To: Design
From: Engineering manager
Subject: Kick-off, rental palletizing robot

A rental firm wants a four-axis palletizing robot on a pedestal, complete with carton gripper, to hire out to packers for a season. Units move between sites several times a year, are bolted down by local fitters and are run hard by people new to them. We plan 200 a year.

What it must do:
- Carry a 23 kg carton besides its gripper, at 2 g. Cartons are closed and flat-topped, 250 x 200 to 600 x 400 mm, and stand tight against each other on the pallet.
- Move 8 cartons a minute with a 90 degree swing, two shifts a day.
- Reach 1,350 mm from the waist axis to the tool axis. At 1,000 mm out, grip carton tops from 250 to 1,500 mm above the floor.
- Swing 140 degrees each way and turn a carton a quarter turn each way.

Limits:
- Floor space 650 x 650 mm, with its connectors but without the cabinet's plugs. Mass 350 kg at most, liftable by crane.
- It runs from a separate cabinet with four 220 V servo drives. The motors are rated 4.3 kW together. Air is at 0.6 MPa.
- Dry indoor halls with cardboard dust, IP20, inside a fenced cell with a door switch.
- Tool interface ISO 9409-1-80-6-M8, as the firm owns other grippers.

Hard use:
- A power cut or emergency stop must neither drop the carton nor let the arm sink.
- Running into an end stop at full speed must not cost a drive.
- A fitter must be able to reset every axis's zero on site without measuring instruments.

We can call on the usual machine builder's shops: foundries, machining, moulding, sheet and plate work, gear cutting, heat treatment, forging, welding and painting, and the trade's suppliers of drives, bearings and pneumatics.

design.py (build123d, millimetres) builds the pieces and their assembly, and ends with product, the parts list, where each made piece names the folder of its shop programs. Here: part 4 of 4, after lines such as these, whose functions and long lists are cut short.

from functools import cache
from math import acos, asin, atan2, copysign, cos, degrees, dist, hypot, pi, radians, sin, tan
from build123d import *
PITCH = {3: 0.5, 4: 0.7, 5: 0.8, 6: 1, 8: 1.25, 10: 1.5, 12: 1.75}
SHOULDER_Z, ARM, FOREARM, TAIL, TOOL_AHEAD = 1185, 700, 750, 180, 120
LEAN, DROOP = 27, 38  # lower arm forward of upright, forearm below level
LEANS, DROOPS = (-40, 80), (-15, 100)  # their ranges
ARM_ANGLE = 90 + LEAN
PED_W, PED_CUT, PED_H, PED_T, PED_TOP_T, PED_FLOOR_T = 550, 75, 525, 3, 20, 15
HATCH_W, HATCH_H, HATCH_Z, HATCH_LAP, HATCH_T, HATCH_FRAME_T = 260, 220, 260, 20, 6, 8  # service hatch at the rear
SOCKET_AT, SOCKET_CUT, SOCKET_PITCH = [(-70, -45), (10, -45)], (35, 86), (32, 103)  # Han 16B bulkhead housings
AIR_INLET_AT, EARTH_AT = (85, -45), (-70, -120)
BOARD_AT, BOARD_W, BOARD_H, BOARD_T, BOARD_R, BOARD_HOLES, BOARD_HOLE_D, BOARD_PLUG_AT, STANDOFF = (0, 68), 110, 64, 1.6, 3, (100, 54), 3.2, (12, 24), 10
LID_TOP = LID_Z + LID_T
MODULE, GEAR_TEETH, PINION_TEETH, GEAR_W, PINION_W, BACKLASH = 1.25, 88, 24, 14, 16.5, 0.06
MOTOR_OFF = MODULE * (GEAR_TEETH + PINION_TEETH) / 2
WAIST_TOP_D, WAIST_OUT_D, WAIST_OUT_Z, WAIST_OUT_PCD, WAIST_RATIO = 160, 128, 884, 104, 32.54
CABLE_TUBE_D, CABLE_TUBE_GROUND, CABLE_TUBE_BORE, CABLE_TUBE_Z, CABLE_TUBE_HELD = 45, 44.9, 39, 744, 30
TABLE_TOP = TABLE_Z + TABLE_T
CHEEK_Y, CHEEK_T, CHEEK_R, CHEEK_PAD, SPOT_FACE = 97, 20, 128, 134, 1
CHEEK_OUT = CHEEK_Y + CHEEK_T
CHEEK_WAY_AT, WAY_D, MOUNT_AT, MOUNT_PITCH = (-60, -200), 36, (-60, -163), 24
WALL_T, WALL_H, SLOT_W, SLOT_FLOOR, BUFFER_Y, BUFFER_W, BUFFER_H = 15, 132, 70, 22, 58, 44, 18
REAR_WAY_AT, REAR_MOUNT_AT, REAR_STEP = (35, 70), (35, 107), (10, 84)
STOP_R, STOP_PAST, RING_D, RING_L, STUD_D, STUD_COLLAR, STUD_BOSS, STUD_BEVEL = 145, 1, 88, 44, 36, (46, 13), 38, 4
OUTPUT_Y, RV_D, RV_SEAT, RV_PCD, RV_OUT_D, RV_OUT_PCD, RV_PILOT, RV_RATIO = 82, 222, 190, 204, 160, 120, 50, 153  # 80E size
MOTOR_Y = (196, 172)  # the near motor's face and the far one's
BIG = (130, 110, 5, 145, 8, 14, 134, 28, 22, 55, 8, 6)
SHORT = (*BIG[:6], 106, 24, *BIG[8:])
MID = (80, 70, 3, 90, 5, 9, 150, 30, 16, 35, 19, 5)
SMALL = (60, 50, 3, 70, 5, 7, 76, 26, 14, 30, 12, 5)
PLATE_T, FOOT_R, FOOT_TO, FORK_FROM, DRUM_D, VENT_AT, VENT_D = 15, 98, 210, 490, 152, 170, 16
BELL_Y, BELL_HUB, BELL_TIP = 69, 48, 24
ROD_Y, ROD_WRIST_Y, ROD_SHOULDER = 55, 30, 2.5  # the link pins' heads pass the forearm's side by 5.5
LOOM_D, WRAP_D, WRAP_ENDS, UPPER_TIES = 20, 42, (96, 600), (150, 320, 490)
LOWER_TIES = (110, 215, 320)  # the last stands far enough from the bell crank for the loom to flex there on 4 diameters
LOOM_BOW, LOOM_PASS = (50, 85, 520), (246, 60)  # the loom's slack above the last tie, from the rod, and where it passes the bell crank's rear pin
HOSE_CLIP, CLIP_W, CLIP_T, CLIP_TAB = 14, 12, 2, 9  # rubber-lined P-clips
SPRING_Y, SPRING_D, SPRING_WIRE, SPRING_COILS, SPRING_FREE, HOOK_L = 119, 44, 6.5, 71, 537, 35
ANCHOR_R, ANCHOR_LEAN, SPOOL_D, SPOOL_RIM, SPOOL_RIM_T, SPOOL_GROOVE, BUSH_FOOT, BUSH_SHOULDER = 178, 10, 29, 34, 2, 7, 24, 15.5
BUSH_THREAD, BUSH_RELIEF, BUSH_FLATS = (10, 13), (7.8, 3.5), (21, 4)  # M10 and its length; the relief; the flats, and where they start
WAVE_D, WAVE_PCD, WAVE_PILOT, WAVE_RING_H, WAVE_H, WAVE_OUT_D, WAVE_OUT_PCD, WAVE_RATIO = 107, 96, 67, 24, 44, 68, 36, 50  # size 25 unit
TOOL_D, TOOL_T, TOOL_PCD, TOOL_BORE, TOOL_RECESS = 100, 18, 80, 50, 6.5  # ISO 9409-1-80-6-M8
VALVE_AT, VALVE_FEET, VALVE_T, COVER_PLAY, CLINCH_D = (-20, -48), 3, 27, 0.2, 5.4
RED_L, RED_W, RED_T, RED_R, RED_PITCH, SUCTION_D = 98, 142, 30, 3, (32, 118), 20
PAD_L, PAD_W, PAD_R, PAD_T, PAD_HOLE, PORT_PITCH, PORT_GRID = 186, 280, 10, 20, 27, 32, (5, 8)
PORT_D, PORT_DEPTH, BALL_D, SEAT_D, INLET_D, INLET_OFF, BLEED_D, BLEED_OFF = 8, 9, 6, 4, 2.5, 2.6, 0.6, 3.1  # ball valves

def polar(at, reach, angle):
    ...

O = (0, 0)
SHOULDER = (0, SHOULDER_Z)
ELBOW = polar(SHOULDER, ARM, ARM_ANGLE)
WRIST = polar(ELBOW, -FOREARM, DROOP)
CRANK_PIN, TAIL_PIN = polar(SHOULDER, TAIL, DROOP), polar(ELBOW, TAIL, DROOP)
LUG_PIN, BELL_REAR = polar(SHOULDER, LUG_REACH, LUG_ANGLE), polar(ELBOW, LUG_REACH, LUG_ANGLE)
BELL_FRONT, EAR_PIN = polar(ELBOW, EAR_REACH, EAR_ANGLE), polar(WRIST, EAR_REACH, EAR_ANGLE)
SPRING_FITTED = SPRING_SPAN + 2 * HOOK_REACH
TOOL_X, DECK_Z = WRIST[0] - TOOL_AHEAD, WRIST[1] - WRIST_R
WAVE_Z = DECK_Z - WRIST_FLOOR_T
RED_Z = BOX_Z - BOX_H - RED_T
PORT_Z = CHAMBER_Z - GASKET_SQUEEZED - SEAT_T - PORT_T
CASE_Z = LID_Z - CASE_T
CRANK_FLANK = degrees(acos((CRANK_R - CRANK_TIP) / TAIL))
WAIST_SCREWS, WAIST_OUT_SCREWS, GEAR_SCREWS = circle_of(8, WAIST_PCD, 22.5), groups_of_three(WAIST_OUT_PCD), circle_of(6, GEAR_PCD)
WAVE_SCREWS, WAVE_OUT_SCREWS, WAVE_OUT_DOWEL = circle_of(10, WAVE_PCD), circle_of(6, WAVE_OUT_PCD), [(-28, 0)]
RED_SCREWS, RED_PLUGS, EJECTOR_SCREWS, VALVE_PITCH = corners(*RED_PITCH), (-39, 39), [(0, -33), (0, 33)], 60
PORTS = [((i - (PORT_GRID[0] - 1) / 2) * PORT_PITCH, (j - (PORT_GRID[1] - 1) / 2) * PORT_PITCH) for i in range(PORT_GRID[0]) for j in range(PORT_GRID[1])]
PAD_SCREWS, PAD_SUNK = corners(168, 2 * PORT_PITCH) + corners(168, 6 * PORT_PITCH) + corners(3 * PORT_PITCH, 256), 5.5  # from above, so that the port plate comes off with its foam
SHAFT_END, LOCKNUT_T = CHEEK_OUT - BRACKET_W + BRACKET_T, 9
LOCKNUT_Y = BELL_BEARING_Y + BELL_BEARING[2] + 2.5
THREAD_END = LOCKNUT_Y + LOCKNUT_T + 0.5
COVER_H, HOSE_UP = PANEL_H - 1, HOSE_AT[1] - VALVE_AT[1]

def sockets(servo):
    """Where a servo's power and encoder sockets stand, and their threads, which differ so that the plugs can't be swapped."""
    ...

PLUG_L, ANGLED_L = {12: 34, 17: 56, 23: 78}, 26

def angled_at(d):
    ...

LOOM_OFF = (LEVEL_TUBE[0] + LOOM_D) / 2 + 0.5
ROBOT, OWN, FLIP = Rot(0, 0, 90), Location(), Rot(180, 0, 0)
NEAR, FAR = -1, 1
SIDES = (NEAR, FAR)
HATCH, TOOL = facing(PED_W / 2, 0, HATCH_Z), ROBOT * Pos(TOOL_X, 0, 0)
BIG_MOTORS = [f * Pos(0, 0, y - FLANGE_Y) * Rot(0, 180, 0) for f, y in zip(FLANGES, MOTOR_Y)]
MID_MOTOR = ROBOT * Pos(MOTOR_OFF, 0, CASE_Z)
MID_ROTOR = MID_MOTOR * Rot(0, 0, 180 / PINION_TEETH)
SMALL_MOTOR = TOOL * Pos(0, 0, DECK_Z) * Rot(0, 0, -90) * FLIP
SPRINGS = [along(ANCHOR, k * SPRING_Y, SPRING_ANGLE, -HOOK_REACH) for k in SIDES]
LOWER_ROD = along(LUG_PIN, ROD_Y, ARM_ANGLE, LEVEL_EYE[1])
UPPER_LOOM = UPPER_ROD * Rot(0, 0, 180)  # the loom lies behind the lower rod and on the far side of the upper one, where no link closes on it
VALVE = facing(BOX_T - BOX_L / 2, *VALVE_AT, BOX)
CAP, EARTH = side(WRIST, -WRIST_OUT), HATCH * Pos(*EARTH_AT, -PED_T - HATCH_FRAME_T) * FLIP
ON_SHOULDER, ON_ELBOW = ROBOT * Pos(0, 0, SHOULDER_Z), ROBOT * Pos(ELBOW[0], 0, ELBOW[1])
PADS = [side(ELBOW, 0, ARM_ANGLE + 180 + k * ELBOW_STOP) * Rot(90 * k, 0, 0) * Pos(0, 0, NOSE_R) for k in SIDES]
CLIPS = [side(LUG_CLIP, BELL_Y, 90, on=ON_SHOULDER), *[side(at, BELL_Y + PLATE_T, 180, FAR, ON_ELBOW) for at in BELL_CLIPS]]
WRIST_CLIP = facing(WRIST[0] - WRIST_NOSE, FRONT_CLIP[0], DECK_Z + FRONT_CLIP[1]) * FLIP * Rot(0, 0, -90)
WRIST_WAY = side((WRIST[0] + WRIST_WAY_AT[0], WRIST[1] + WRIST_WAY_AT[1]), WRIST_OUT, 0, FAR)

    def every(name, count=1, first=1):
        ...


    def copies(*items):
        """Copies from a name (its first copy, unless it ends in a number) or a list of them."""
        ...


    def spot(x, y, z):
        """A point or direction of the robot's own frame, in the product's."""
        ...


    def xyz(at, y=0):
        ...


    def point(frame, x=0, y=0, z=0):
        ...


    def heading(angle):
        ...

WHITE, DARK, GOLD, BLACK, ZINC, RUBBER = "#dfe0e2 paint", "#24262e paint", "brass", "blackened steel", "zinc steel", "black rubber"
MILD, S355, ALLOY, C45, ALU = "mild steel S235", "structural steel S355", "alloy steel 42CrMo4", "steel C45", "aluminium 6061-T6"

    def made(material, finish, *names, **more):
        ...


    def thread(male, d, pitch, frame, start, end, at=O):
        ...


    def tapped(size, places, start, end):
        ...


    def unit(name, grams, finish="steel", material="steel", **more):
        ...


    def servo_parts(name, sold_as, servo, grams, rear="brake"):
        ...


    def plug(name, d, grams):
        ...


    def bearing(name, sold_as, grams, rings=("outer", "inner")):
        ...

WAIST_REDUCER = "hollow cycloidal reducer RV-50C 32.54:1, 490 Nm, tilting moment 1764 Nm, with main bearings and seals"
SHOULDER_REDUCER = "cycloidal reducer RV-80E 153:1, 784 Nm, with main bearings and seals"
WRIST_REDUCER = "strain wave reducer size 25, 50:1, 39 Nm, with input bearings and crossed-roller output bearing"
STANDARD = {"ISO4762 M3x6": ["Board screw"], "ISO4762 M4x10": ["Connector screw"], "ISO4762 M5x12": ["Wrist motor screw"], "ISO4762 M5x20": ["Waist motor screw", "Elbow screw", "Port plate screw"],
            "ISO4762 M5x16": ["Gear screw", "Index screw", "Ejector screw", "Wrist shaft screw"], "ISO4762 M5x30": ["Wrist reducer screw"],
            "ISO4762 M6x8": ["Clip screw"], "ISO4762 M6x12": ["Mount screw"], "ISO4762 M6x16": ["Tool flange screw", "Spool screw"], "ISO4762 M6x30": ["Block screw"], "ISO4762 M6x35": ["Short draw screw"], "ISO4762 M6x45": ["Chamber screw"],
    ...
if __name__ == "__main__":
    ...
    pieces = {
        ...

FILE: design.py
        **made(ALLOY, WHITE, "Elbow shaft", threads=[thread(True, 35, 1.5, OWN, LOCKNUT_Y - 0.5, THREAD_END),
                                                     *[t for k in SIDES for t in tapped(BUSH_THREAD[0], [O], k * SHAFT_END, k * (SHAFT_END - BUSH_THREAD[1] - 3))]]),
        **made(ALU, "aluminium", "Gear case", "Near motor flange", "Far motor flange", "Chamber plate", "Port plate"),
        **made(ALU, "#a3121a paint", "Red spacer"),
        **made("stainless steel 304", "stainless steel", "Seat plate"),
        **made("spring steel", "black paint", "Balance spring"),
        **made("rubber NBR", "#d2bf98 plastic", "Buffer"), **made("rubber NBR", "#d8d8d4 plastic", "Elbow pad"),
        **made("rubber NBR", RUBBER, "Chamber gasket"),
        **made("foam", RUBBER, "Foam pad"),
        **made("FR4", "green plastic", "Battery board"),
        **{name: {"bought": size, "finish": BLACK} for size, names in STANDARD.items() for name in names},
        **{name: {"bought": size, "finish": ZINC} for name, size in (("Hatch screw", "ISO7380 M5x16"), ("Cover screw", "ISO7380 M4x6"), ("Cover nut", "CLINCH M4"), ("Valve screw", "ISO7380 M4x10"),
                                                                     ("Blanking screw", "ISO7380 M4x6"), ("Earth screw", "ISO4762 M5x8"), ("Neck screw", "ISO4762 M5x16"), ("Flange screw", "ISO4762 M8x60"))},
        "Flange washer": unit("hardened washer ISO 7089 8, 300 HV, captive on its screw", 1.8, ZINC),
        "Reducer O-ring": {"bought": "ORING 186x2"}, "Suction O-ring": {"bought": "ORING 22x2"},
        # 7 l/min through an uncovered port lifts its ball onto the seat plate; drawn at rest, as loose balls
        "Valve ball": unit("polypropylene ball 6", 0.1, "white plastic", "PP", rattles=True),
        **servo_parts("Waist", "AC servo motor, 80 frame, 1.2 kW 220 V 4.5 A, 4 Nm, with oil seal, thermal protector, 24 V brake and 17-bit absolute encoder", MID, 4600),
        **servo_parts("Crank", "AC servo motor, 130 frame, 1.5 kW 220 V 7.5 A, 7.2 Nm, with thermal protector, 24 V brake and 17-bit absolute encoder", BIG, 8400),
        **servo_parts("Arm", "AC servo motor, 130 frame, 1.2 kW 220 V 6 A, 5.7 Nm, with thermal protector, 24 V brake and 17-bit absolute encoder", SHORT, 7000),
        **servo_parts("Wrist", "AC servo motor, 60 frame, 400 W 220 V 2.8 A, 1.27 Nm, with thermal protector and 17-bit absolute encoder", SMALL, 1300, "end shield"),
        "Waist reducer case": unit(WAIST_REDUCER, 7000, BLACK),
        "Waist reducer output": unit(WAIST_REDUCER, 6900, threads=tapped(10, WAIST_OUT_SCREWS, WAIST_OUT_Z - LID_TOP, WAIST_OUT_Z - LID_TOP - 18)),
        "Waist reducer input": unit(WAIST_REDUCER, 700, threads=tapped(5, GEAR_SCREWS, 0, 12)),
        "Shoulder reducer case": unit(SHOULDER_REDUCER, 4300, BLACK), "Shoulder reducer output": unit(SHOULDER_REDUCER, 8400, BLACK),
        "Crank input gear": unit(SHOULDER_REDUCER, 450), "Arm input gear": unit(SHOULDER_REDUCER, 370),
        "Wrist reducer case": unit(WRIST_REDUCER, 950, GOLD), "Wave generator": unit(WRIST_REDUCER, 200),
        "Wrist reducer output": unit(WRIST_REDUCER, 400, threads=tapped(6, WAVE_OUT_SCREWS, -WAVE_H, 14 - WAVE_H)),
        # Static ratings: 58 kN for the push rod's 19 at peak torque, and 90 kN for the 14 of it that the crank bearing takes; 8 kN for the centre gear's 0.85;
        # 5.4 kN for the levelling rods' 2.5, 20 kN for the bell crank's 3.2 at 1 g sideways; 1.46 kN for a spring's 0.78.
        # The crank bearing aligns itself, and keeps 0.05 to 0.07 of play on its stub. The near reducer finds its place on it, within its seat's 0.14, before its screws are drawn.
        **bearing("Push bearing", "full-complement roller bearing SL04 5005-PP", 240), **bearing("Rod bearing", "double-row ball bearing 3002-2RS", 45), "Spool bearing": {"bought": "BEARING 6901"},
        **bearing("Crank bearing", "sealed spherical roller bearing BS2-2208-2RS C4", 570), **bearing("Bell bearing", "double-row ball bearing 3007-2RS", 220), **bearing("Gear bearing", "ball bearing 6811", 83),
        **bearing("Elbow bearing", "tapered roller bearing 32907", 120, ("cup", "cone")), **bearing("Wrist bearing", "tapered roller bearing 32005", 110, ("cup", "cone")),
        **{name: unit(f"lip seal {size} NBR", 12, RUBBER, "rubber NBR") for name, size in (("Cable tube seal", "45x60x7"), ("Waist motor seal", "35x47x7"), ("Input seal", "38x55x7"), ("Elbow seal", "42x55x7"), ("Wrist seal", "30x47x7"))},
        "Large circlip": unit("circlip DIN 472 62", 11, BLACK, "spring steel", flexible=True), "Small circlip": unit("circlip DIN 472 32", 2, BLACK, "spring steel", flexible=True),
        "Snap ring": unit("circlip DIN 471 47", 7, BLACK, "spring steel", flexible=True), "Stub circlip": unit("circlip DIN 471 40", 6, BLACK, "spring steel", flexible=True),
        "Ear washer": unit("thick washer DIN 7349 13", 27, BLACK),
        "Waist key": unit("parallel key DIN 6885 5x5x12", 2), "Shoulder key": unit("parallel key DIN 6885 6x6x40", 11), "Wrist key": unit("parallel key DIN 6885 5x5x14", 3),
        "Locknut": unit("locknut KMK 7 M35x1.5, with locking screw", 70, threads=[thread(False, 35, 1.5, OWN, 0, LOCKNUT_T)]),
        # Grease passes through each cycloidal reducer, with the nipple on its other side screwed out. At the shoulder it goes in by the flange's lower nipple, while the upper one vents the flange,
        # and then leaves by the crank or the arm spacer, whose nipples point up at zero.
        **{name: unit(f"grease nipple DIN 71412 A M{d}x1", 3, GOLD, threads=[thread(True, d, 1, OWN, 0, -5.5)]) for name, d in (("Grease nipple", 6), ("Waist grease nipple", 8))},
        "Stop bumper": unit("urethane tube 56 x 29.5, 36 long, 90 Shore A", 75, "#d2bf98 plastic", "TPU"),
        "Ring bumper": unit("urethane tube 88 x 35.5, 44 long, 90 Shore A", 265, "#d2bf98 plastic", "TPU"),
        "Anchor cap": unit("rubber blanking plug for a 40 hole", 6, "#dfe0e2 plastic", "rubber EPDM"),
        **{name: unit(f"rubber-lined P-clip {d}, M6", 10, ZINC) for name, d in (("Loom clip", LOOM_D), ("Hose clip", HOSE_CLIP))},
        **{f"{name} {part}": unit(f"bulkhead connector Han 16B, {poles}, keyed, with grip frame", grams, "grey paint", "aluminium")
           for name, poles in (("Power", "32 poles and earth, 16 A 500 V"), ("Signal", "40 poles, 10 A")) for part, grams in (("connector", 250), ("cord grip", 40))},
        "Earth terminal": unit("toothed ring terminal M5, for 4 mm2", 2, ZINC, "copper"),
        "Cable bush": unit("rubber sleeve grommet 32x36x15", 5, RUBBER, "rubber EPDM"), "Waist grommet": unit("rubber sleeve grommet 35x39x15", 5, RUBBER, "rubber EPDM"),
        "Wrist grommet": unit("rubber sleeve grommet 32x36x10", 4, RUBBER, "rubber EPDM"),
        "Tie mount": unit("screw-on cable tie mount, 2 x M6", 4, "black plastic", "PA6"),
        "Air inlet": unit("bulkhead push-in fitting for 8 mm tube, M16x1", 35, "brass", "brass", threads=[thread(True, 16, 1, OWN, 0, -20)]),
        "Standoff": unit("hexagon spacer M3x10, male and female", 2, "brass", "brass", threads=[thread(True, 3, PITCH[3], OWN, 0, -HATCH_T), *tapped(3, [O], STANDOFF, STANDOFF - 7)]),
        "Power plug": plug("keyed plug M23, 6 poles, 30 A", 23, 90), "Encoder plug": plug("keyed plug M17, 9 poles", 17, 50),
        "Waist power plug": plug("keyed plug M17, 7 poles, 14 A", 17, 50), "Waist encoder plug": plug("plug M12, A-coded, 8 poles", 12, 20),
        "Wrist power plug": plug("keyed angled plug M17, 4 poles, 20 A", 17, 50), "Wrist encoder plug": plug("angled plug M12, A-coded, 8 poles", 12, 20),
        "Ejector": unit("multi-stage vacuum ejector, 0.6 MPa, 350 l/min, with silencer, non-return valve, release pulse and 24 V vacuum switch", 420, "black plastic", "PA6-GF30"),
        "Vacuum valve": unit("solenoid valve 3/2, normally open, 24 V 2 W, push-in 8", 120, "aluminium", "aluminium", threads=tapped(4, [(0, k * VALVE_PITCH / 2) for k in (-1, 1)], 0, 10)),
        "Exhaust grommet": unit("rubber grommet 11x16x2", 2, RUBBER, "rubber EPDM"), "Hose grommet": unit("rubber grommet 18x22x2", 2, RUBBER, "rubber EPDM"),
        **{name: unit("cable tie 7 x 200", 1.5, "#3a3c44 plastic", "PA6", flexible=True) for name in ("Lower tie", "Upper tie")},
    }

    # ---- Weldments (MAG fillet welds; bevel welds on the rods and the studs' ends; TIG on the gripper) and what moves as one
    PANELS, CHEEKS, RIBS = [*every("Pedestal panel", 3), "Pedestal rear panel-1"], copies("Near cheek", "Far cheek"), every("Cheek rib", 4)
    ARM_PLATES, FORE_SIDES, WRIST_SIDES, BOX_SIDES = copies("Drive plate", "Bearing plate", "Far fork plate", "Near fork plate"), every("Forearm side", 2), copies("Near wrist side", "Far wrist side"), every("Gripper side", 2)
    FORE_INNER, BOX_INNER = copies("Forearm bottom", "Forearm bulkhead", "Forearm top", "Elbow hub", "Wrist hub"), copies("Gripper top", "Gripper floor", "Gripper back", every("Gripper cove", 2))

    def joined(how, these, those):
        return [[a, b, how] for a in copies(*these) for b in copies(*those)]

    def paired(how, these, those):
        return [[a, b, how] for a, b in zip(copies(*these), copies(*those), strict=True)]

    joins = [
        *joined("weld", [PANELS], ["Pedestal floor", "Pedestal top"]), *joined("weld", [PANELS[:2]], [PANELS[2:]]), *joined("weld", ["Pedestal rear panel"], ["Hatch frame"]),
        *joined("weld", ["Base tube"], ["Base foot", "Base flange", "Post block"]), *joined("weld", ["Base flange"], ["Post block"]),
        *joined("weld", ["Turntable plate"], [CHEEKS, RIBS, "Front wall", "Rear wall", "Levelling lug", "Waist pointer", "Stop dog"]), *joined("weld", [CHEEKS], ["Front wall", "Rear wall"]),
        *paired("weld", [RIBS, "Levelling lug", "Stop stud"], ["Near cheek", "Near cheek", "Far cheek", "Far cheek", "Rear wall", "Near cheek"]), *joined("weld", ["Long stop stud"], ["Far cheek", "Levelling lug"]),
        *paired("weld", ["Arm dog", "Foot hub"], [ARM_PLATES[:2]]),
        *joined("weld", ["Arm tube"], [ARM_PLATES, "Arm cap"]), *joined("weld", ["Arm drum"], [ARM_PLATES[:2]]), *joined("weld", [every("Pad seat", 2)], [ARM_PLATES[2:]]),
        *joined("weld", [FORE_SIDES], [[c for c in FORE_INNER if "bulkhead" not in c]]), *paired("weld", [FORE_SIDES, "Forearm bottom"], ["Near tail boss", "Far tail boss", "Forearm bulkhead"]),
        *joined("weld", ["Bell crank"], ["Bell hub"]),
        *joined("weld", ["Push rod tube"], [every("Push rod eye", 2)]), *joined("weld", ["Lower rod tube"], [every("Levelling eye", 2)]), *joined("weld", ["Upper rod tube"], [every("Levelling eye", 2, 3)]),
        *joined("weld", [WRIST_SIDES], ["Wrist floor", "Wrist front"]), *joined("weld", ["Wrist front"], ["Wrist lug"]),
        *joined("weld", [BOX_SIDES], [BOX_INNER]), *paired("weld", [BOX_SIDES], [every("Gripper rib", 2)]),
        *joined("press", ["Pedestal top"], [every("Foot dowel", 2), every("Anchor cap", 4)]), *joined("press", ["Base flange"], [every("Lid dowel", 2)]),
        *joined("press", ["Base lid"], [every("Case dowel", 2), every("Block dowel", 2)]), *joined("press", ["Neck flange"], [every("Neck dowel", 2), "Cable tube"]),
        *joined("press", ["Tool flange"], ["Tool dowel", "Flange dowel"]), *joined("press", ["Crank"], ["Crank stub", "Crank dowel"]),
        *joined("press", ["Gear case"], ["Cable tube seal", "Waist motor seal"]), *joined("press", ["Far wrist side"], ["Ear bush", "Wrist grommet"]),
        *paired("press", ["Centring ring", "Arm dowel", "Crank bearing inner", "Gear bearing inner", "Bell bearing outer", every("Input seal", 2)],
                ["Gripper top", "Drive plate", "Crank stub", "Centre gear", "Bell hub", "Near motor flange", "Far motor flange"]),
        *paired("press", [every("Push bearing outer", 2), every("Rod bearing outer", 4), every("Spool bearing", 4)], [every("Push rod eye", 2), every("Levelling eye", 4), every("Hook spool", 4)]),
        *joined("press", ["Elbow hub"], [every("Elbow bearing cup", 2), every("Elbow seal", 2)]), *joined("press", ["Wrist hub"], [every("Wrist bearing cup", 2), every("Wrist seal", 2)]),
        *paired("press", [every("Cable bush", 3), "Waist grommet"], [CHEEKS, "Rear wall", "Neck flange"]), *joined("press", ["Gripper cover"], [every("Cover nut", 4)]),
        *joined("glue", ["Seal sleeve"], ["Waist motor rotor"]),  # retaining compound, which also seals the bore
        # Contact adhesive on foam, buffers and pads. Gear case, lid, waist reducer and neck flange meet on liquid gasket, as do the shoulder reducers' outputs with crank and spacer; it is not drawn
        *paired("glue", ["Foam pad", every("Buffer", 2), every("Elbow pad", 2)], ["Port plate", "Front wall", "Front wall", every("Pad seat", 2)]),
        *paired("press", ["Stop bumper", every("Ring bumper", 2)], ["Stop post", "Stop stud", "Long stop stud"]), *joined("tie", ["Lower rod tube"], [every("Lower tie", 3)]), *joined("tie", ["Upper rod tube"], [every("Upper tie", 3)]),
    ]

    def motor(name, rear="brake"):
        return copies(f"{name} motor stator", f"{name} motor {rear}", f"{name} motor encoder")

    def link_pin_set(k):
        return copies(f"Link pin-{k}", f"Link spacer-{k}", f"Rod bearing inner-{k}", f"Nut washer-{k}", f"Pin nut-{k}")

    def rod(tube, first, ties):
        return copies(tube, *[every(name, 2, first) for name in ("Levelling eye", "Rod bearing outer", "Small circlip")], every(ties, 3))

    def spools(first):
        return copies(*[every(name, 2, first) for name in ("Spool bush", "Spool bearing", "Hook spool", "Hook washer", "Spool screw")])

    # The springs swing, and their spools swivel with them; each is listed with the link that carries it
    bodies = {
        "frame": ["Pedestal floor-1"],
        "waist input": copies("Waist reducer input", "Centre gear", every("Gear screw", 6), "Gear bearing inner"),
        "waist rotor": copies("Waist motor rotor", "Seal sleeve", "Waist key", "Waist pinion", "Pinion washer", "Pinion screw"),
        "turntable": copies("Turntable plate", "Waist reducer output", "Neck flange", "Neck sleeve", every("Neck screw", 8), "Cable tube", every("Waist output screw", 9), CHEEKS, RIBS, "Front wall",
                            "Rear wall", "Levelling lug", "Waist pointer", every("Turntable screw", 8), "Near motor flange", "Far motor flange", every("Flange screw", 32), every("Flange washer", 32), every("Grease nipple", 4),
                            motor("Crank"), motor("Arm"), every("Shoulder motor screw", 8), every("Bracket screw", 4), link_pin_set(1),
                            every("Cable bush", 3), "Waist grommet", every("Tie mount", 3), every("Mount screw", 6), "Loom clip", "Clip screw", "Waist grease nipple-2", "Stop dog", "Stop stud", "Long stop stud", spools(1),
                            *[every(name, 2) for name in ("Buffer", "Shoulder reducer case", "Reducer O-ring", "Input seal", "Power plug", "Encoder plug", "Spring bracket", "Balance spring",
                                                          "Ring bumper", "Neck dowel")]),
        "crank rotor": copies("Crank motor rotor", "Shoulder key-1", "Crank input gear", "Long draw screw"),
        "arm rotor": copies("Arm motor rotor", "Shoulder key-2", "Arm input gear", "Short draw screw"),
        "crank": copies("Crank", "Shoulder reducer output-1", every("Crank bolt", 9), "Crank dowel", "Crank stub", "Crank bearing inner", "Stub circlip", "Crank pin", every("Crank pin screw", 6), "Crank washer", "Crank washer screw",
                        "Push bearing inner-1", "Grease nipple-5"),
        "lower arm": copies("Arm tube", "Arm drum", "Arm cap", ARM_PLATES, "Arm spacer", "Shoulder reducer output-2", every("Arm bolt", 9), "Arm dowel", "Crank bearing outer", "Elbow shaft", every("Elbow screw", 3),
                            "Arm dog", "Foot hub", "Grease nipple-6", every("Elbow bearing cone", 2), every("Elbow sleeve", 2), "Elbow cone spacer", "Fork spacer",
                            "Bell bearing inner", "Bell spacer", "Locknut", every("Pad seat", 2), every("Elbow pad", 2), spools(3)),
        "push rod": copies("Push rod tube", every("Push rod eye", 2), every("Push bearing outer", 2), every("Snap ring", 4)),
        "forearm": copies(FORE_SIDES, FORE_INNER, "Near tail boss", "Far tail boss", "Tail pin", "Push bearing inner-2", "Pin washer", "Pin screw",
                          *[every(name, 2) for name in ("Elbow bearing cup", "Elbow seal", "Wrist bearing cup", "Wrist seal")]),
        "bell crank": copies("Bell crank", "Bell hub", "Bell bearing outer", "Large circlip", link_pin_set(2), link_pin_set(3), every("Loom clip", 2, 2), every("Clip screw", 2, 2)),
        "lower rod": rod("Lower rod tube", 1, "Lower tie"), "upper rod": rod("Upper rod tube", 3, "Upper tie"),
        "wrist": copies("Wrist floor", WRIST_SIDES, "Wrist front", "Wrist lug", "Wrist shaft", every("Wrist sleeve", 2), "Wrist cone spacer", every("Wrist bearing cone", 2), "End cap", "Cap screw", "Ear pin", "Ear bush",
                        "Rod bearing inner-4", "Ear washer", "Pin nut-4", motor("Wrist", "end shield"), every("Wrist motor screw", 4), "Wrist power plug", "Wrist encoder plug",
                        every("Wrist shaft screw", 3), "Wrist reducer case", every("Wrist reducer screw", 10), "Wrist grommet", "Hose clip", "Clip screw-4"),
        "wrist rotor": copies("Wrist motor rotor", "Wrist key", "Wave generator"),
        "gripper": copies("Tool flange", "Wrist reducer output", every("Tool flange screw", 6), "Flange dowel", "Tool dowel", "Centring ring", BOX_SIDES, BOX_INNER, every("Gripper screw", 6), "Gripper cover",
                          "Hose grommet", "Vacuum valve", "Red spacer", "Ejector", "Chamber plate", "Chamber gasket", "Seat plate", "Port plate", every("Valve ball", len(PORTS)), "Foam pad",
                          every("Port plate screw", len(PAD_SCREWS)), *[every(name, 4) for name in ("Cover screw", "Cover nut", "Blanking screw", "Chamber screw")],
                          *[every(name, 2) for name in ("Gripper rib", "Valve screw", "Exhaust grommet", "Suction O-ring", "Ejector screw")]),
    }

    # ---- Joints. A positive angle leans the lower arm forward and lowers the forearm.
    # Neither arm has its whole range at every angle of the other: the controller keeps 35 to 145 degrees between them, for which "after" stands
    # Past the ranges the bumpers meet at 163 either way of the waist, 41 back and 81 forward of the arm, 16 up and 101 down of the forearm; the elbow pads at 33 and 147.
    UP, DOWN, FROM_NEAR, FROM_FAR, FRONT, REAR = [0, 0, 1], [0, 0, -1], spot(0, NEAR, 0), spot(0, FAR, 0), spot(-1, 0, 0), spot(1, 0, 0)

    def hinge(name, on, moves, at, axis=FROM_NEAR, **more):
        return {"name": name, "type": "hinge", "on": on, "moves": moves, "at": at, "axis": axis, **more}

    def loop(a, b, at, y):
        return {"between": [a, b], "at": xyz(at, y), "axis": FROM_NEAR}

    joints = [
        hinge("waist", "frame", "turntable", [0, 0, LID_TOP + 30], UP, range=[-160, 160]),
        hinge("waist input", "frame", "waist input", [0, 0, LID_TOP + 10], UP),
        hinge("waist rotor", "frame", "waist rotor", spot(MOTOR_OFF, 0, CASE_Z), UP),
        hinge("shoulder", "turntable", "lower arm", xyz(SHOULDER, SPRING_Y), range=[a - LEAN for a in LEANS], after={"crank": 20 - DROOP}),
        hinge("arm rotor", "turntable", "arm rotor", xyz(SHOULDER, MOTOR_Y[1])),
        hinge("crank", "turntable", "crank", xyz(SHOULDER, -SPRING_Y), range=[a - DROOP for a in DROOPS], after={"shoulder": 42.5 - LEAN}),
        hinge("crank rotor", "turntable", "crank rotor", xyz(SHOULDER, -MOTOR_Y[0])),
        hinge("elbow", "lower arm", "forearm", xyz(ELBOW)),
        hinge("push rod", "crank", "push rod", xyz(CRANK_PIN)),
        hinge("bell crank", "lower arm", "bell crank", xyz(ELBOW, BELL_Y + PLATE_T / 2)),
        hinge("lower rod", "turntable", "lower rod", xyz(LUG_PIN, ROD_Y)),
        hinge("upper rod", "bell crank", "upper rod", xyz(BELL_FRONT, ROD_Y)),
        hinge("wrist pivot", "forearm", "wrist", xyz(WRIST)),
        hinge("tool", "wrist", "gripper", spot(TOOL_X, 0, WAVE_Z - 35), UP, range=[-180, 180]),
        hinge("wrist rotor", "wrist", "wrist rotor", spot(TOOL_X, 0, DECK_Z), UP),
    ]

    # ---- Order of assembly
    def put(way, travel, *what):
        return {"put": copies(*what), "from": way, "travel": travel}

    def each(way, travel, *what):
        return [put(way, travel, item) for item in what]

    def group(name, first, *steps):
        return {"group": name, "steps": [{"put": copies(*first) if isinstance(first, tuple) else copies(first)}, *steps]}

    def rod_steps(name, tube, eye, bearing_name, first, angle, *clips):
        return group(name, tube, put(heading(angle + 180), 20, f"{eye}-{first}"), put(heading(angle), 20, f"{eye}-{first + 1}"),
                     *[put(FROM_FAR, 40, f"{bearing_name} outer-{k}", f"{bearing_name} inner-{k}") for k in (first, first + 1)], *clips)

    def levelling_rod(name, tube, first, angle):
        return rod_steps(name, tube, "Levelling eye", "Rod bearing", first, angle, put(FROM_FAR, 20, every("Small circlip", 2, first)))

    def shoulder_drive(k, name, out, flange, bolts, draw):
        frame = BIG_MOTORS[k - 1]
        return [put(out, 100, f"Shoulder reducer case-{k}", f"Shoulder reducer output-{k}"), put(out, 110, every(bolts, 9)), put(out, 30, f"Reducer O-ring-{k}"),
                group(flange, flange, put(out, 30, f"Input seal-{k}"), put(out, 15, every("Grease nipple", 2, 2 * k - 1))), put(out, 60, "@" + flange),
                *each(out, 80, every("Flange washer", 16, 16 * k - 15), every("Flange screw", 16, 16 * k - 15)),
                group(name + " servo", (motor(name), f"{name} motor rotor"), put(list(frame.x_axis.direction), 15, f"Shoulder key-{k}"), *each([-v for v in out], 70, f"{name} input gear", draw)),
                put(out, 130, f"@{name} servo"), put(out, 170, every("Shoulder motor screw", 4, 4 * k - 3)), *each(list(-frame.y_axis.direction), 20, f"Power plug-{k}", f"Encoder plug-{k}")]

    def spring_steps(k, out):
        ends = lambda name: [f"{name}-{k}", f"{name}-{k + 2}"]
        return [*[group(f"spool {n}", f"Hook spool-{n}", put(out, 20, f"Spool bearing-{n}")) for n in (k, k + 2)],
                *each(out, 60, ends("Spool bush"), f"@spool {k}", f"@spool {k + 2}", f"Balance spring-{k}", ends("Hook washer"), ends("Spool screw"))]

    def pivot_steps(name):
        half = lambda k, way: [put(way, 40, f"{name} bearing cup-{k}", f"{name} bearing cone-{k}"), *each(way, 20, f"{name} seal-{k}", f"{name} sleeve-{k}")]
        return [*half(1, FROM_NEAR), put(FROM_FAR, 60, f"{name} cone spacer"), *half(2, FROM_FAR)]

    ALONG_ARM = heading(ARM_ANGLE)
    order = [
        {"put": ["Pedestal floor-1"]}, group("rear panel", "Pedestal rear panel", put(FRONT, 20, "Hatch frame")),
        *[put(way, 40, panel) for way, panel in zip((FROM_NEAR, FROM_FAR, FRONT, REAR), [*PANELS[:3], "@rear panel"])], put(UP, 40, "Pedestal top"), put(UP, 30, every("Foot dowel", 2), every("Anchor cap", 4)),
        *[{"put": copies(name), "path": [spot(-20, 0, 0), [0, 0, 70], spot(90, 0, 0)]} for name in ("Earth terminal", "Earth screw")],  # by the hatch, after painting
        group("base", "Base foot", *each(UP, 30, "Base tube", "Base flange", every("Lid dowel", 2)), put(REAR, 20, "Post block")), put(UP, 40, "@base"), put(DOWN, 60, every("Foot bolt", 8)),
        group("waist servo", (motor("Waist"), "Waist motor rotor"), put(UP, 40, "Seal sleeve"), put(list(MID_ROTOR.x_axis.direction), 15, "Waist key"), *each(UP, 30, "Waist pinion", "Pinion washer", "Pinion screw"),
              put(DOWN, 20, "Waist power plug", "Waist encoder plug")),
        group("gear case", "Gear case", put(UP, 40, "Cable tube seal"), put(DOWN, 20, "Waist motor seal"), put(DOWN, 50, "@waist servo"), put(DOWN, 190, every("Waist motor screw", 4))),
        group("waist drive", "Base lid", put(DOWN, 20, every("Case dowel", 2)), put(UP, 20, every("Block dowel", 2)), put(FROM_FAR, 15, "Waist grease nipple-1"),
              put(UP, 60, "Waist reducer case", "Waist reducer output", "Waist reducer input"),
              put(UP, 60, every("Waist reducer screw", 8)), *each(DOWN, 60, "Centre gear", every("Gear screw", 6), copies("Gear bearing outer", "Gear bearing inner"), "@gear case", every("Gear case screw", 5)),
              *each(UP, 70, "Index bar", every("Index screw", 2), "Mastering block"), put(DOWN, 40, "Block screw")),
        put(UP, 300, "@waist drive"), put(UP, 50, every("Lid screw", 8)), *each(UP, 80, "Stop post", "Stop bumper-1"), put(DOWN, 40, "Stop screw"),
        group("neck", "Neck flange", *each(DOWN, 50, "Neck sleeve", "Cable tube", "Neck dowel-1"), put(UP, 40, every("Neck screw", 8), "Waist grommet", "Neck dowel-2"), put(REAR, 15, "Waist grease nipple-2")),
        put(UP, 190, "@neck"), put(UP, 60, every("Waist output screw", 9)),
        group("turntable", "Turntable plate", *each(UP, 30, CHEEKS), put(FROM_FAR, 30, "Stop stud"), put(FROM_NEAR, 30, "Long stop stud"), put(FRONT, 30, "Front wall"), put(REAR, 60, "Rear wall"),
              {"put": copies("Levelling lug"), "path": [spot(0, -62, 0), spot(120, 0, 0)]}, put(FROM_NEAR, 50, RIBS[:2]), put(FROM_FAR, 50, RIBS[2:]), put(DOWN, 20, "Waist pointer", "Stop dog")),
        put(UP, 130, "@turntable"), put(UP, 50, every("Turntable screw", 8)), put(FRONT, 25, every("Buffer", 2)), *each(FROM_NEAR, 25, "Loom clip-1", "Clip screw-1"),
        *each(FROM_FAR, 25, "Cable bush-1", "Tie mount-1", every("Mount screw", 2)), *each(FROM_NEAR, 25, "Cable bush-2", "Tie mount-2", every("Mount screw", 2, 3)),
        put(REAR, 25, "Cable bush-3"), *each(FRONT, 25, "Tie mount-3", every("Mount screw", 2, 5)),
        group("crank", "Crank", *each(FROM_FAR, 45, "Crank stub", "Crank pin"), put(FROM_NEAR, 60, every("Crank pin screw", 6), "Crank dowel"), put(heading(DROOP + CRANK_FLANK), 15, "Grease nipple-5"),
              put(FROM_FAR, 40, "Crank bearing outer", "Crank bearing inner"), put(FROM_FAR, 15, "Stub circlip")),
        group("drive plate", "Drive plate", put(FROM_NEAR, 20, "Arm dog")), group("bearing plate", "Bearing plate", put(FROM_FAR, 20, "Foot hub")),
        group("lower arm", "Arm tube", put(ALONG_ARM, 20, "Arm cap"), put(FROM_NEAR, 100, "Arm drum"), *each(FROM_FAR, 40, "@drive plate", "Far fork plate"), *each(FROM_NEAR, 40, "@bearing plate", "Near fork plate"),
              *[put(list(-frame.z_axis.direction), 60, f"{name}-{k}") for name in ("Pad seat", "Elbow pad") for k, frame in enumerate(PADS, 1)],
              *each(FROM_FAR, 45, "Arm dowel", "Arm spacer"), put(ALONG_ARM, 15, "Grease nipple-6"), put(FROM_NEAR, 100, "@crank")),
        put(UP, 350, "@lower arm"), *each(heading(90 + ANCHOR_LEAN), 50, every("Spring bracket", 2), every("Bracket screw", 4)),
        *[{"put": [f"Ring bumper-{k}"], "path": [spot(0, way * (RING_L + 2), 0), spot(150, 0, 0)]} for k, way in ((1, FAR), (2, NEAR))],
        *shoulder_drive(2, "Arm", FROM_FAR, "Far motor flange", "Arm bolt", "Short draw screw"), *shoulder_drive(1, "Crank", FROM_NEAR, "Near motor flange", "Crank bolt", "Long draw screw"),
        rod_steps("push rod", "Push rod tube", "Push rod eye", "Push bearing", 1, ARM_ANGLE, put(FROM_NEAR, 20, "Snap ring-1", "Snap ring-3"), put(FROM_FAR, 20, "Snap ring-2", "Snap ring-4")),
        {"put": ["@push rod"], "path": [spot(0, 31, 0), xyz(polar(O, 150, ARM_ANGLE - 40))]}, *each(FROM_FAR, 25, "Crank washer", "Crank washer screw"),
        levelling_rod("lower rod", "Lower rod tube", 1, ARM_ANGLE), group("pinned rod", "@lower rod", put(FROM_NEAR, 70, every("Link pin", 2)), put(FROM_FAR, 50, every("Link spacer", 2))),
        {"put": ["@pinned rod"], "path": [spot(0, -35, 0), xyz(polar(O, 150, DROOP))]}, *each(FROM_FAR, 25, "Nut washer-1", "Pin nut-1"),
        group("forearm", "Forearm side-2", *each(FROM_NEAR, 90, "Far tail boss", *FORE_INNER, "Forearm side-1", "Near tail boss"),
              *pivot_steps("Elbow"), *pivot_steps("Wrist")),
        put(ALONG_ARM, 120, "@forearm"), *each(FROM_NEAR, 180, "Elbow shaft", every("Elbow screw", 3)), put(FROM_FAR, 50, "Fork spacer"),
        put(FROM_FAR, 90, "Tail pin"), *each(FROM_NEAR, 30, "Pin washer", "Pin screw"),
        group("bell crank", "Bell crank", put(FROM_FAR, 25, "Bell hub"), put(FROM_FAR, 35, "Bell bearing outer", "Bell bearing inner"), *each(FROM_FAR, 15, "Large circlip", every("Loom clip", 2, 2), every("Clip screw", 2, 2))),
        put(FROM_FAR, 50, "@bell crank"), *each(FROM_FAR, 35, "Bell spacer", "Locknut", "Nut washer-2", "Pin nut-2"),
        group("wrist servo", (motor("Wrist", "end shield"), "Wrist motor rotor"), put(list(SMALL_MOTOR.x_axis.direction), 15, "Wrist key")),
        group("tool flange", "Tool flange", put(UP, 20, "Flange dowel"), put(DOWN, 20, "Tool dowel")),
        group("wrist", "Wrist floor", put(UP, 20, WRIST_SIDES), *each(FRONT, 30, "Wrist front", "Wrist lug", "Hose clip", "Clip screw-4"), put(FROM_NEAR, 20, "Ear bush"), put(FROM_FAR, 20, "Wrist grommet"),
              put(DOWN, 50, "Wrist reducer case", "Wrist reducer output", "Wave generator"), *each(DOWN, 50, every("Wrist reducer screw", 10), "@tool flange", every("Tool flange screw", 6)),
              *each(UP, 190, "@wrist servo"), put(UP, 110, every("Wrist motor screw", 4)), put(REAR, 14, "Wrist power plug", "Wrist encoder plug")),
        put(FRONT, 120, "@wrist"), *each(FROM_FAR, 120, "Wrist shaft", every("Wrist shaft screw", 3)), *each(FROM_NEAR, 40, "End cap", "Cap screw"),
        levelling_rod("upper rod", "Upper rod tube", 3, DROOP + 180), group("pinned upper rod", "@upper rod", put(FROM_NEAR, 70, "Link pin-3"), put(FROM_FAR, 50, "Link spacer-3")),
        {"put": ["@pinned upper rod"], "path": [spot(0, -35, 0), xyz(polar(O, 80, DROOP + 90))]}, put(FROM_NEAR, 140, "Ear pin"), *each(FROM_FAR, 30, copies("Nut washer-3", "Ear washer"), every("Pin nut", 2, 3)),
        *spring_steps(1, FROM_NEAR), *spring_steps(2, FROM_FAR),
        group("housing", "Gripper side-2", *each(FROM_NEAR, 30, *BOX_INNER, "Gripper side-1", "Gripper rib-1", "Exhaust grommet-1"), *each(FROM_FAR, 30, "Gripper rib-2", "Exhaust grommet-2"),
              put(UP, 20, "Centring ring")),
        put(DOWN, 30, "@housing"), put(DOWN, 200, every("Gripper screw", 6)),
        group("ejector", "Red spacer", *each(UP, 30, "Suction O-ring-2", "Ejector", every("Ejector screw", 2)), *each(DOWN, 20, "Suction O-ring-1", "Chamber plate"),
              put(FROM_NEAR, 15, every("Blanking screw", 2)), put(FROM_FAR, 15, every("Blanking screw", 2, 3))),
        put(DOWN, 140, "@ejector"), put(DOWN, 60, every("Chamber screw", 4)),
        group("port plate", "Port plate", put(DOWN, 30, "Foam pad"), *each(UP, 20, every("Valve ball", len(PORTS)), "Seat plate", "Chamber gasket")),
        put(DOWN, 30, "@port plate"),
        *[{"put": [f"Port plate screw-{k}" for k, (x, _) in enumerate(PAD_SCREWS, 1) if x * way > 0], "path": [[0, 0, 30], spot(60 * way, 0, 0)]} for way in (-1, 1)],
        group("cover", "Gripper cover", put(FROM_FAR, 10, every("Cover nut", 2)), put(FROM_NEAR, 10, every("Cover nut", 2, 3)), put(FRONT, 10, "Hose grommet"), put(REAR, 40, "Vacuum valve"), put(FRONT, 20, every("Valve screw", 2))),
        put(FRONT, 50, "@cover"), put(FROM_NEAR, 15, every("Cover screw", 2)), put(FROM_FAR, 15, every("Cover screw", 2, 3)),
        {"put": every("Lower tie", 3) + every("Upper tie", 3), "in_place": "tied"},
        group("connector plate", "Connector plate", *each(REAR, 60, *[copies(f"{name} connector", f"{name} cord grip") for name in ("Power", "Signal")], "Air inlet"), put(REAR, 20, every("Connector screw", 8)),
              *each(FRONT, 20, every("Standoff", 4), "Battery board", every("Board screw", 4))),
        *each(REAR, 60, "@connector plate", every("Hatch screw", 6)),
    ]

    # ---- Electrics. The cabinet (380 V three-phase, four drives, 24 V supply, safety relay) is left out; its cables end at the pedestal's two connectors.
    # The linkage is open: it works in a fenced cell, whose door switch lies in the stop circuit.
    # 220 V three-phase from the cabinet's drives and their breakers, by the power connector (16 A a pole, two poles a phase for arm and crank); the stop circuit cuts the drives and drops the brakes:
    #   waist motor 4.5 A, 13.5 peak: drive 1, 9 mm lead 4 x 1.5 + 2 x 0.5     arm motor 6 A, 18 peak: drive 2, 9 mm lead
    #   crank motor 7.5 A, 22.5 peak: drive 3, 9 mm lead                       wrist motor 2.8 A, 8.4 peak: drive 4, 7 mm lead 4 x 0.75
    # Earth: a core in each motor's lead, and a 4 mm2 lead from the power connector to its own screw on the pedestal, where the paint is masked.
    # 24 V 3 A from the cabinet's brake outputs: three brakes of 0.6 to 0.9 A, by the pair in each motor's lead.
    # 5 V 0.6 A from the drives, by the signal connector: four encoders, each by its own screened lead to its drive's input.
    # 3.6 V 1 mA from the battery board, fused at each cell, by the signal connector's spare pairs: the encoders' turn counters.
    # 24 V 0.2 A from the cabinet's I/O board, by the signal connector and the 5 mm gripper lead: the valve (open without power, so a stop keeps the carton) and the vacuum switch.
    # Air at 0.6 MPa: inlet, 8 mm hose, valve, ejector. The switch is set to -0.5 bar: without a carton the forty bleed holes leave only -0.3, with one there is -0.6, which holds 1370 N.
    def run(d, finish, *stops):
        """A cable through (body, point) or (body, point, direction); without a direction it follows its neighbours."""
        at = [Vector(*stop[1]) for stop in stops]
        way = lambda k: ((at[min(k + 1, len(at) - 1)] - at[k]).normalized() if k < len(at) - 1 else Vector()) + ((at[k] - at[k - 1]).normalized() if k else Vector())
        return {"d": d, "finish": finish, "through": [[stop[0], list(at[k]), list((Vector(*stop[2]) if len(stop) > 2 else way(k)).normalized())] for k, stop in enumerate(stops)]}

    def moved(stops, by):
        return [(body, list(Vector(*at) + Vector(*spot(*by))), *rest) for body, at, *rest in stops]

    def into_plug(body, frame, servo, k):
        place, d = sockets(servo)[k]
        if servo is SMALL:
            return (body, point(frame * place, -ANGLED_L, 0, angled_at(d)), list((frame * place).x_axis.direction))
        return (body, point(frame * place, z=PLUG_L[d]), list(-(frame * place).z_axis.direction))

    def from_panel(at, row):
        return [("frame", point(HATCH, at[0], at[1] + 14 * row, HATCH_T - depth), FRONT) for depth in (20 if at is AIR_INLET_AT else 18, 50)]

    def up_the_waist(start, angle):
        (x, y), (aside, _, high) = polar(O, 12, angle), start[0][1]
        return [*start, ("frame", spot(x + 60, y - aside / 3, high + 70)), ("frame", spot(x, y, PED_H - 60), UP), ("turntable", spot(x, y, CABLE_TUBE_Z - 10), UP), ("turntable", spot(x, y, TABLE_TOP), UP)]

    def on_rod(body, frame, z, out=LOOM_OFF):
        return (body, point(frame, out, 0, z), list(frame.z_axis.direction))

    def in_clip(body, frame, d, way=1):
        return (body, point(frame, z=d / 2 + CLIP_T), list(frame.x_axis.direction * way))

    def by_wrist(body, x, y, z, *way):
        return (body, spot(TOOL_X + x, y, WRIST[1] + z), *way)

    POWER, SIGNAL = SOCKET_AT
    WAY_X, WAY_Z = CHEEK_WAY_AT[0], SHOULDER_Z + CHEEK_WAY_AT[1]
    NEAR_SLEEVE = [("turntable", spot(WAY_X, -CHEEK_Y + 15, WAY_Z), FROM_NEAR), ("turntable", spot(WAY_X, -CHEEK_OUT - 5, WAY_Z), FROM_NEAR), ("turntable", spot(-50, -185, 964)), ("turntable", spot(-28, -264, 980)),
                   ("turntable", spot(-6, -332, 1012))]
    FAR_SLEEVE = [("turntable", spot(WAY_X, CHEEK_Y - 15, WAY_Z), FROM_FAR), ("turntable", spot(WAY_X, CHEEK_OUT + 5, WAY_Z), FROM_FAR), ("turntable", spot(20, 225, 995)), ("turntable", spot(150, 265, 1050))]
    REAR_WAY = [("turntable", spot(x, REAR_WAY_AT[0], TABLE_TOP + REAR_WAY_AT[1]), REAR) for x in (CHEEK_R - WALL_T - 15, CHEEK_R + 10)]
    # The loom has a loop behind the lug's pin, and a free bow from the lower rod's last tie, under the rear pin's nut, to the bell crank's first clip.
    # It crosses the front pin on its axis, beyond the nut, so that its length there is the same in every pose.
    LOOM_Y = BELL_Y + PLATE_T + 41
    LOWER_RUN, UPPER_RUN = [on_rod("lower rod", LOWER_ROD, z) for z in LOWER_TIES], [on_rod("upper rod", UPPER_LOOM, z) for z in UPPER_TIES]
    LOOM = [*REAR_WAY, ("turntable", spot(182, 42, SHOULDER_Z - 130)), in_clip("turntable", CLIPS[0], LOOM_D), ("turntable", spot(262, ROD_Y, SHOULDER_Z + 62)), ("lower rod", point(LOWER_ROD, 72, 0, 5)), *LOWER_RUN,
            ("lower rod", point(LOWER_ROD, *LOOM_BOW)), ("bell crank", point(ON_ELBOW, LOOM_PASS[0], LOOM_Y, LOOM_PASS[1])), *[in_clip("bell crank", frame, LOOM_D) for frame in CLIPS[1:]], ("bell crank", xyz(BELL_FRONT, LOOM_Y)),
            ("upper rod", point(UPPER_LOOM, 48, 0, 70)), *UPPER_RUN]
    # The wrist motor's leads hang in a loop outside the far side, 370 long where the forearm's lowest pose asks for 310, and go in by its grommet.
    MOTOR_LOOP = [UPPER_RUN[-1], ("upper rod", point(UPPER_LOOM, 38, 26, 545)), by_wrist("forearm", 205, 84, 118), by_wrist("forearm", 165, 90, 48), by_wrist("wrist", 88, 96, 34),
                  ("wrist", point(WRIST_WAY, z=4), FROM_NEAR)]
    # Hose and valve lead sag behind the ear, and pass between its pin and the motor to the wrist's clip.
    UNDER_EAR = [*[("upper rod", point(UPPER_LOOM, *at)) for at in ((14, -18, 530), (-10, -20, 560), (-40, 16, 600))], by_wrist("upper rod", 72, -16, 106), by_wrist("wrist", 16, -18, 77, FRONT),
                 by_wrist("wrist", -32, -20, 72), by_wrist("wrist", -47, -21, 36, DOWN)]
    # From the clip they hang free, 385 long where half a turn of the tool asks for 365.
    HOSE_LOOP = [*UNDER_EAR[:-1], in_clip("wrist", WRIST_CLIP, HOSE_CLIP, -1), by_wrist("wrist", -50, -66, -45), by_wrist("gripper", -52, -106, -108), by_wrist("gripper", -84, -126, -168),
                 by_wrist("gripper", -130, -92, -182), by_wrist("gripper", -136, -44, -158)]
    cables = [
        *[run(d, RUBBER, *from_panel(at, -2), ("frame", spot(MOTOR_OFF + 35, at[0] / 2, 300)), into_plug("frame", MID_MOTOR, MID, k)) for d, at, k in ((9, POWER, 0), (6, SIGNAL, 1))],
        run(9, RUBBER, *up_the_waist(from_panel(POWER, -1), 247), *moved(NEAR_SLEEVE[:-1], (0, 0, 5)), into_plug("turntable", BIG_MOTORS[0], BIG, 0)),
        run(6, RUBBER, *up_the_waist(from_panel(SIGNAL, -1), 202), *moved(NEAR_SLEEVE, (0, 0, -5)), into_plug("turntable", BIG_MOTORS[0], BIG, 1)),
        run(9, RUBBER, *up_the_waist(from_panel(POWER, 0), 112), *moved(FAR_SLEEVE, (0, 0, 5)), ("turntable", spot(200, 262, 1135), UP), into_plug("turntable", BIG_MOTORS[1], SHORT, 0)),
        run(6, RUBBER, *up_the_waist(from_panel(SIGNAL, 0), 157), *moved(FAR_SLEEVE, (0, 0, -5)), ("turntable", spot(190, 285, 1135), UP), into_plug("turntable", BIG_MOTORS[1], SHORT, 1)),
        *[run(d, "#b9bdc8 plastic", *up_the_waist(from_panel(at, 1), angle), *moved(LOOM + MOTOR_LOOP[1:], by), into_plug("wrist", SMALL_MOTOR, SMALL, k))
          for d, at, angle, by, k in ((7, POWER, 292, (2, 3, -4), 0), (5, SIGNAL, 67, (-3, 3, 4), 1))],
        run(8, "white plastic", *up_the_waist(from_panel(AIR_INLET_AT, 0), 337), *moved(LOOM, (2, -4, 2)), *moved(HOSE_LOOP, (1, -1, 1.5)), ("gripper", point(VALVE, 0, HOSE_UP + 3, -8), REAR)),
        run(5, "white plastic", *up_the_waist(from_panel(SIGNAL, 2), 22), *moved(LOOM, (-4, -3, -3)), *moved(HOSE_LOOP, (-2, 2, -3)), ("gripper", point(VALVE, 0, HOSE_UP - 6.2, VALVE_FEET), REAR)),
        run(8, "white plastic", ("gripper", point(VALVE, 0, 5, VALVE_T), REAR), ("gripper", spot(TOOL_X, -14, RED_Z + RED_T + 88), DOWN)),
        run(3, RUBBER, ("gripper", point(VALVE, 0, -25, VALVE_T), REAR), ("gripper", spot(TOOL_X - 20, -14, RED_Z + RED_T + 50), REAR)),
        run(4, RUBBER, ("frame", point(HATCH, BOARD_AT[0] + BOARD_PLUG_AT[0], BOARD_AT[1] - BOARD_PLUG_AT[1], -STANDOFF - BOARD_T), FRONT), ("frame", point(HATCH, SIGNAL[0] + 13, 20, -50), DOWN),
            ("frame", point(HATCH, SIGNAL[0] + 13, SIGNAL[1] + 36, HATCH_T - 18), REAR)),
        run(4, "#9acd32 plastic", *from_panel(POWER, 2), ("frame", point(HATCH, POWER[0] - 45, POWER[1], -85)), ("frame", point(EARTH, -55, -5, 25)), ("frame", point(EARTH, -18, 0, 2.5), FROM_FAR)),
        # Protective sleeves over the leads
        *[run(38, "#8b8e9c plastic", *sleeve[1:]) for sleeve in (NEAR_SLEEVE, FAR_SLEEVE)],
        run(LOOM_D, "#c4c8d4 plastic", *LOOM[1:]), run(24, "#b9bdc8 plastic", *MOTOR_LOOP), run(HOSE_CLIP, "white plastic", UPPER_RUN[-1], *HOSE_LOOP, ("gripper", point(VALVE, 0, HOSE_UP, -20), REAR)),
        run(18, "#b9bdc8 plastic", UPPER_RUN[-1], *UNDER_EAR),
        *[run(WRAP_D, "#c4c8d4 plastic", *[on_rod("upper rod", UPPER_LOOM, z, LOOM_OFF / 2) for z in (a + 12, b - 5)]) for a, b in zip((WRAP_ENDS[0], *UPPER_TIES), (*UPPER_TIES, WRAP_ENDS[1]))],
    ]
    product = {
        "name": "Four-axis palletizing robot", "yearly": 200, "pieces": pieces, "bodies": bodies, "joins": joins, "joints": joints,
        "loops": [loop("push rod", "forearm", TAIL_PIN, 0), loop("lower rod", "bell crank", BELL_REAR, ROD_Y), loop("upper rod", "wrist", EAR_PIN, ROD_WRIST_Y)],
        "couples": [{"follows": "waist input", "drive": "waist", "ratio": WAIST_RATIO, "between": copies("Waist reducer input", "Waist reducer output"), "unit": True},
                    {"follows": "waist rotor", "drive": "waist input", "ratio": -GEAR_TEETH / PINION_TEETH, "between": copies("Waist pinion", "Centre gear")},
                    {"follows": "arm rotor", "drive": "shoulder", "ratio": RV_RATIO, "between": copies("Arm input gear", "Shoulder reducer output-2"), "unit": True},
                    {"follows": "crank rotor", "drive": "crank", "ratio": RV_RATIO, "between": copies("Crank input gear", "Shoulder reducer output-1"), "unit": True},
                    {"follows": "wrist rotor", "drive": "tool", "ratio": -WAVE_RATIO, "between": copies("Wave generator", "Wrist reducer output"), "unit": True}],
        "springs": [{"copy": f"Balance spring-{k}", "from": ["turntable", point(frame)], "to": ["lower arm", point(frame, z=SPRING_FITTED)]} for k, frame in enumerate(SPRINGS, 1)],
        # Rated: the motor's torque x ratio x 0.8, or the reducer's rating where that is less. Peak: three times the motor's, or the reducer's limit.
        # With the carton at full reach the crank holds 350 Nm. Through the parallelogram the shoulder holds the other 490, and the springs take 275 of that.
        "drives": [{"joint": joint, "by": copies(f"{name} motor stator", f"{name} motor rotor"), "rated": rated, "peak": peak, "speed": speed, "brake": name != "Wrist"}
                   for joint, name, rated, peak, speed in (("waist", "Waist", 380, 1145, 148), ("shoulder", "Arm", 695, 1960, 117), ("crank", "Crank", 784, 1960, 117), ("tool", "Wrist", 39, 98, 300))],
        "tools": [{"on": "Foam pad-1", "at": spot(TOOL_X, 0, PORT_Z - PAD_T), "payload_kg": 23}],  # the carton
        "cables": cables, "order": order, "stands": False, "mounted": ["Pedestal floor-1"],
        "show": [{"move": {"waist": -60, "shoulder": 22, "crank": 18}, "seconds": 1.2}, {"move": {"shoulder": -12, "crank": -22}, "seconds": 0.9},
                 {"move": {"waist": 105, "tool": 90}, "seconds": 1.6}, {"move": {"shoulder": 45, "crank": 22}, "seconds": 1.1},
                 {"move": {"shoulder": 0, "crank": 0}, "seconds": 0.8}, {"move": {"waist": 0, "tool": 0}, "seconds": 1}],
        "spec": {"volts": 220, "watts": 4300, "ip": 20, "mates": [["Tool flange-1", f"PCD {TOOL_PCD}"]],
                 "loads": [{"on": "Port plate-1", "newtons": 450, "way": DOWN}],  # the carton at 2 g
                 "flows": [{"of": "air", "bar": 0.6, "in": spot(TOOL_X + INLET_OFF + 0.6, PORT_PITCH / 2, PORT_Z + 1), "out": spot(TOOL_X, 0, RED_Z + RED_T - 3), "bore": 1}],  # suction, through one port
                 "grams": 300000},
    }
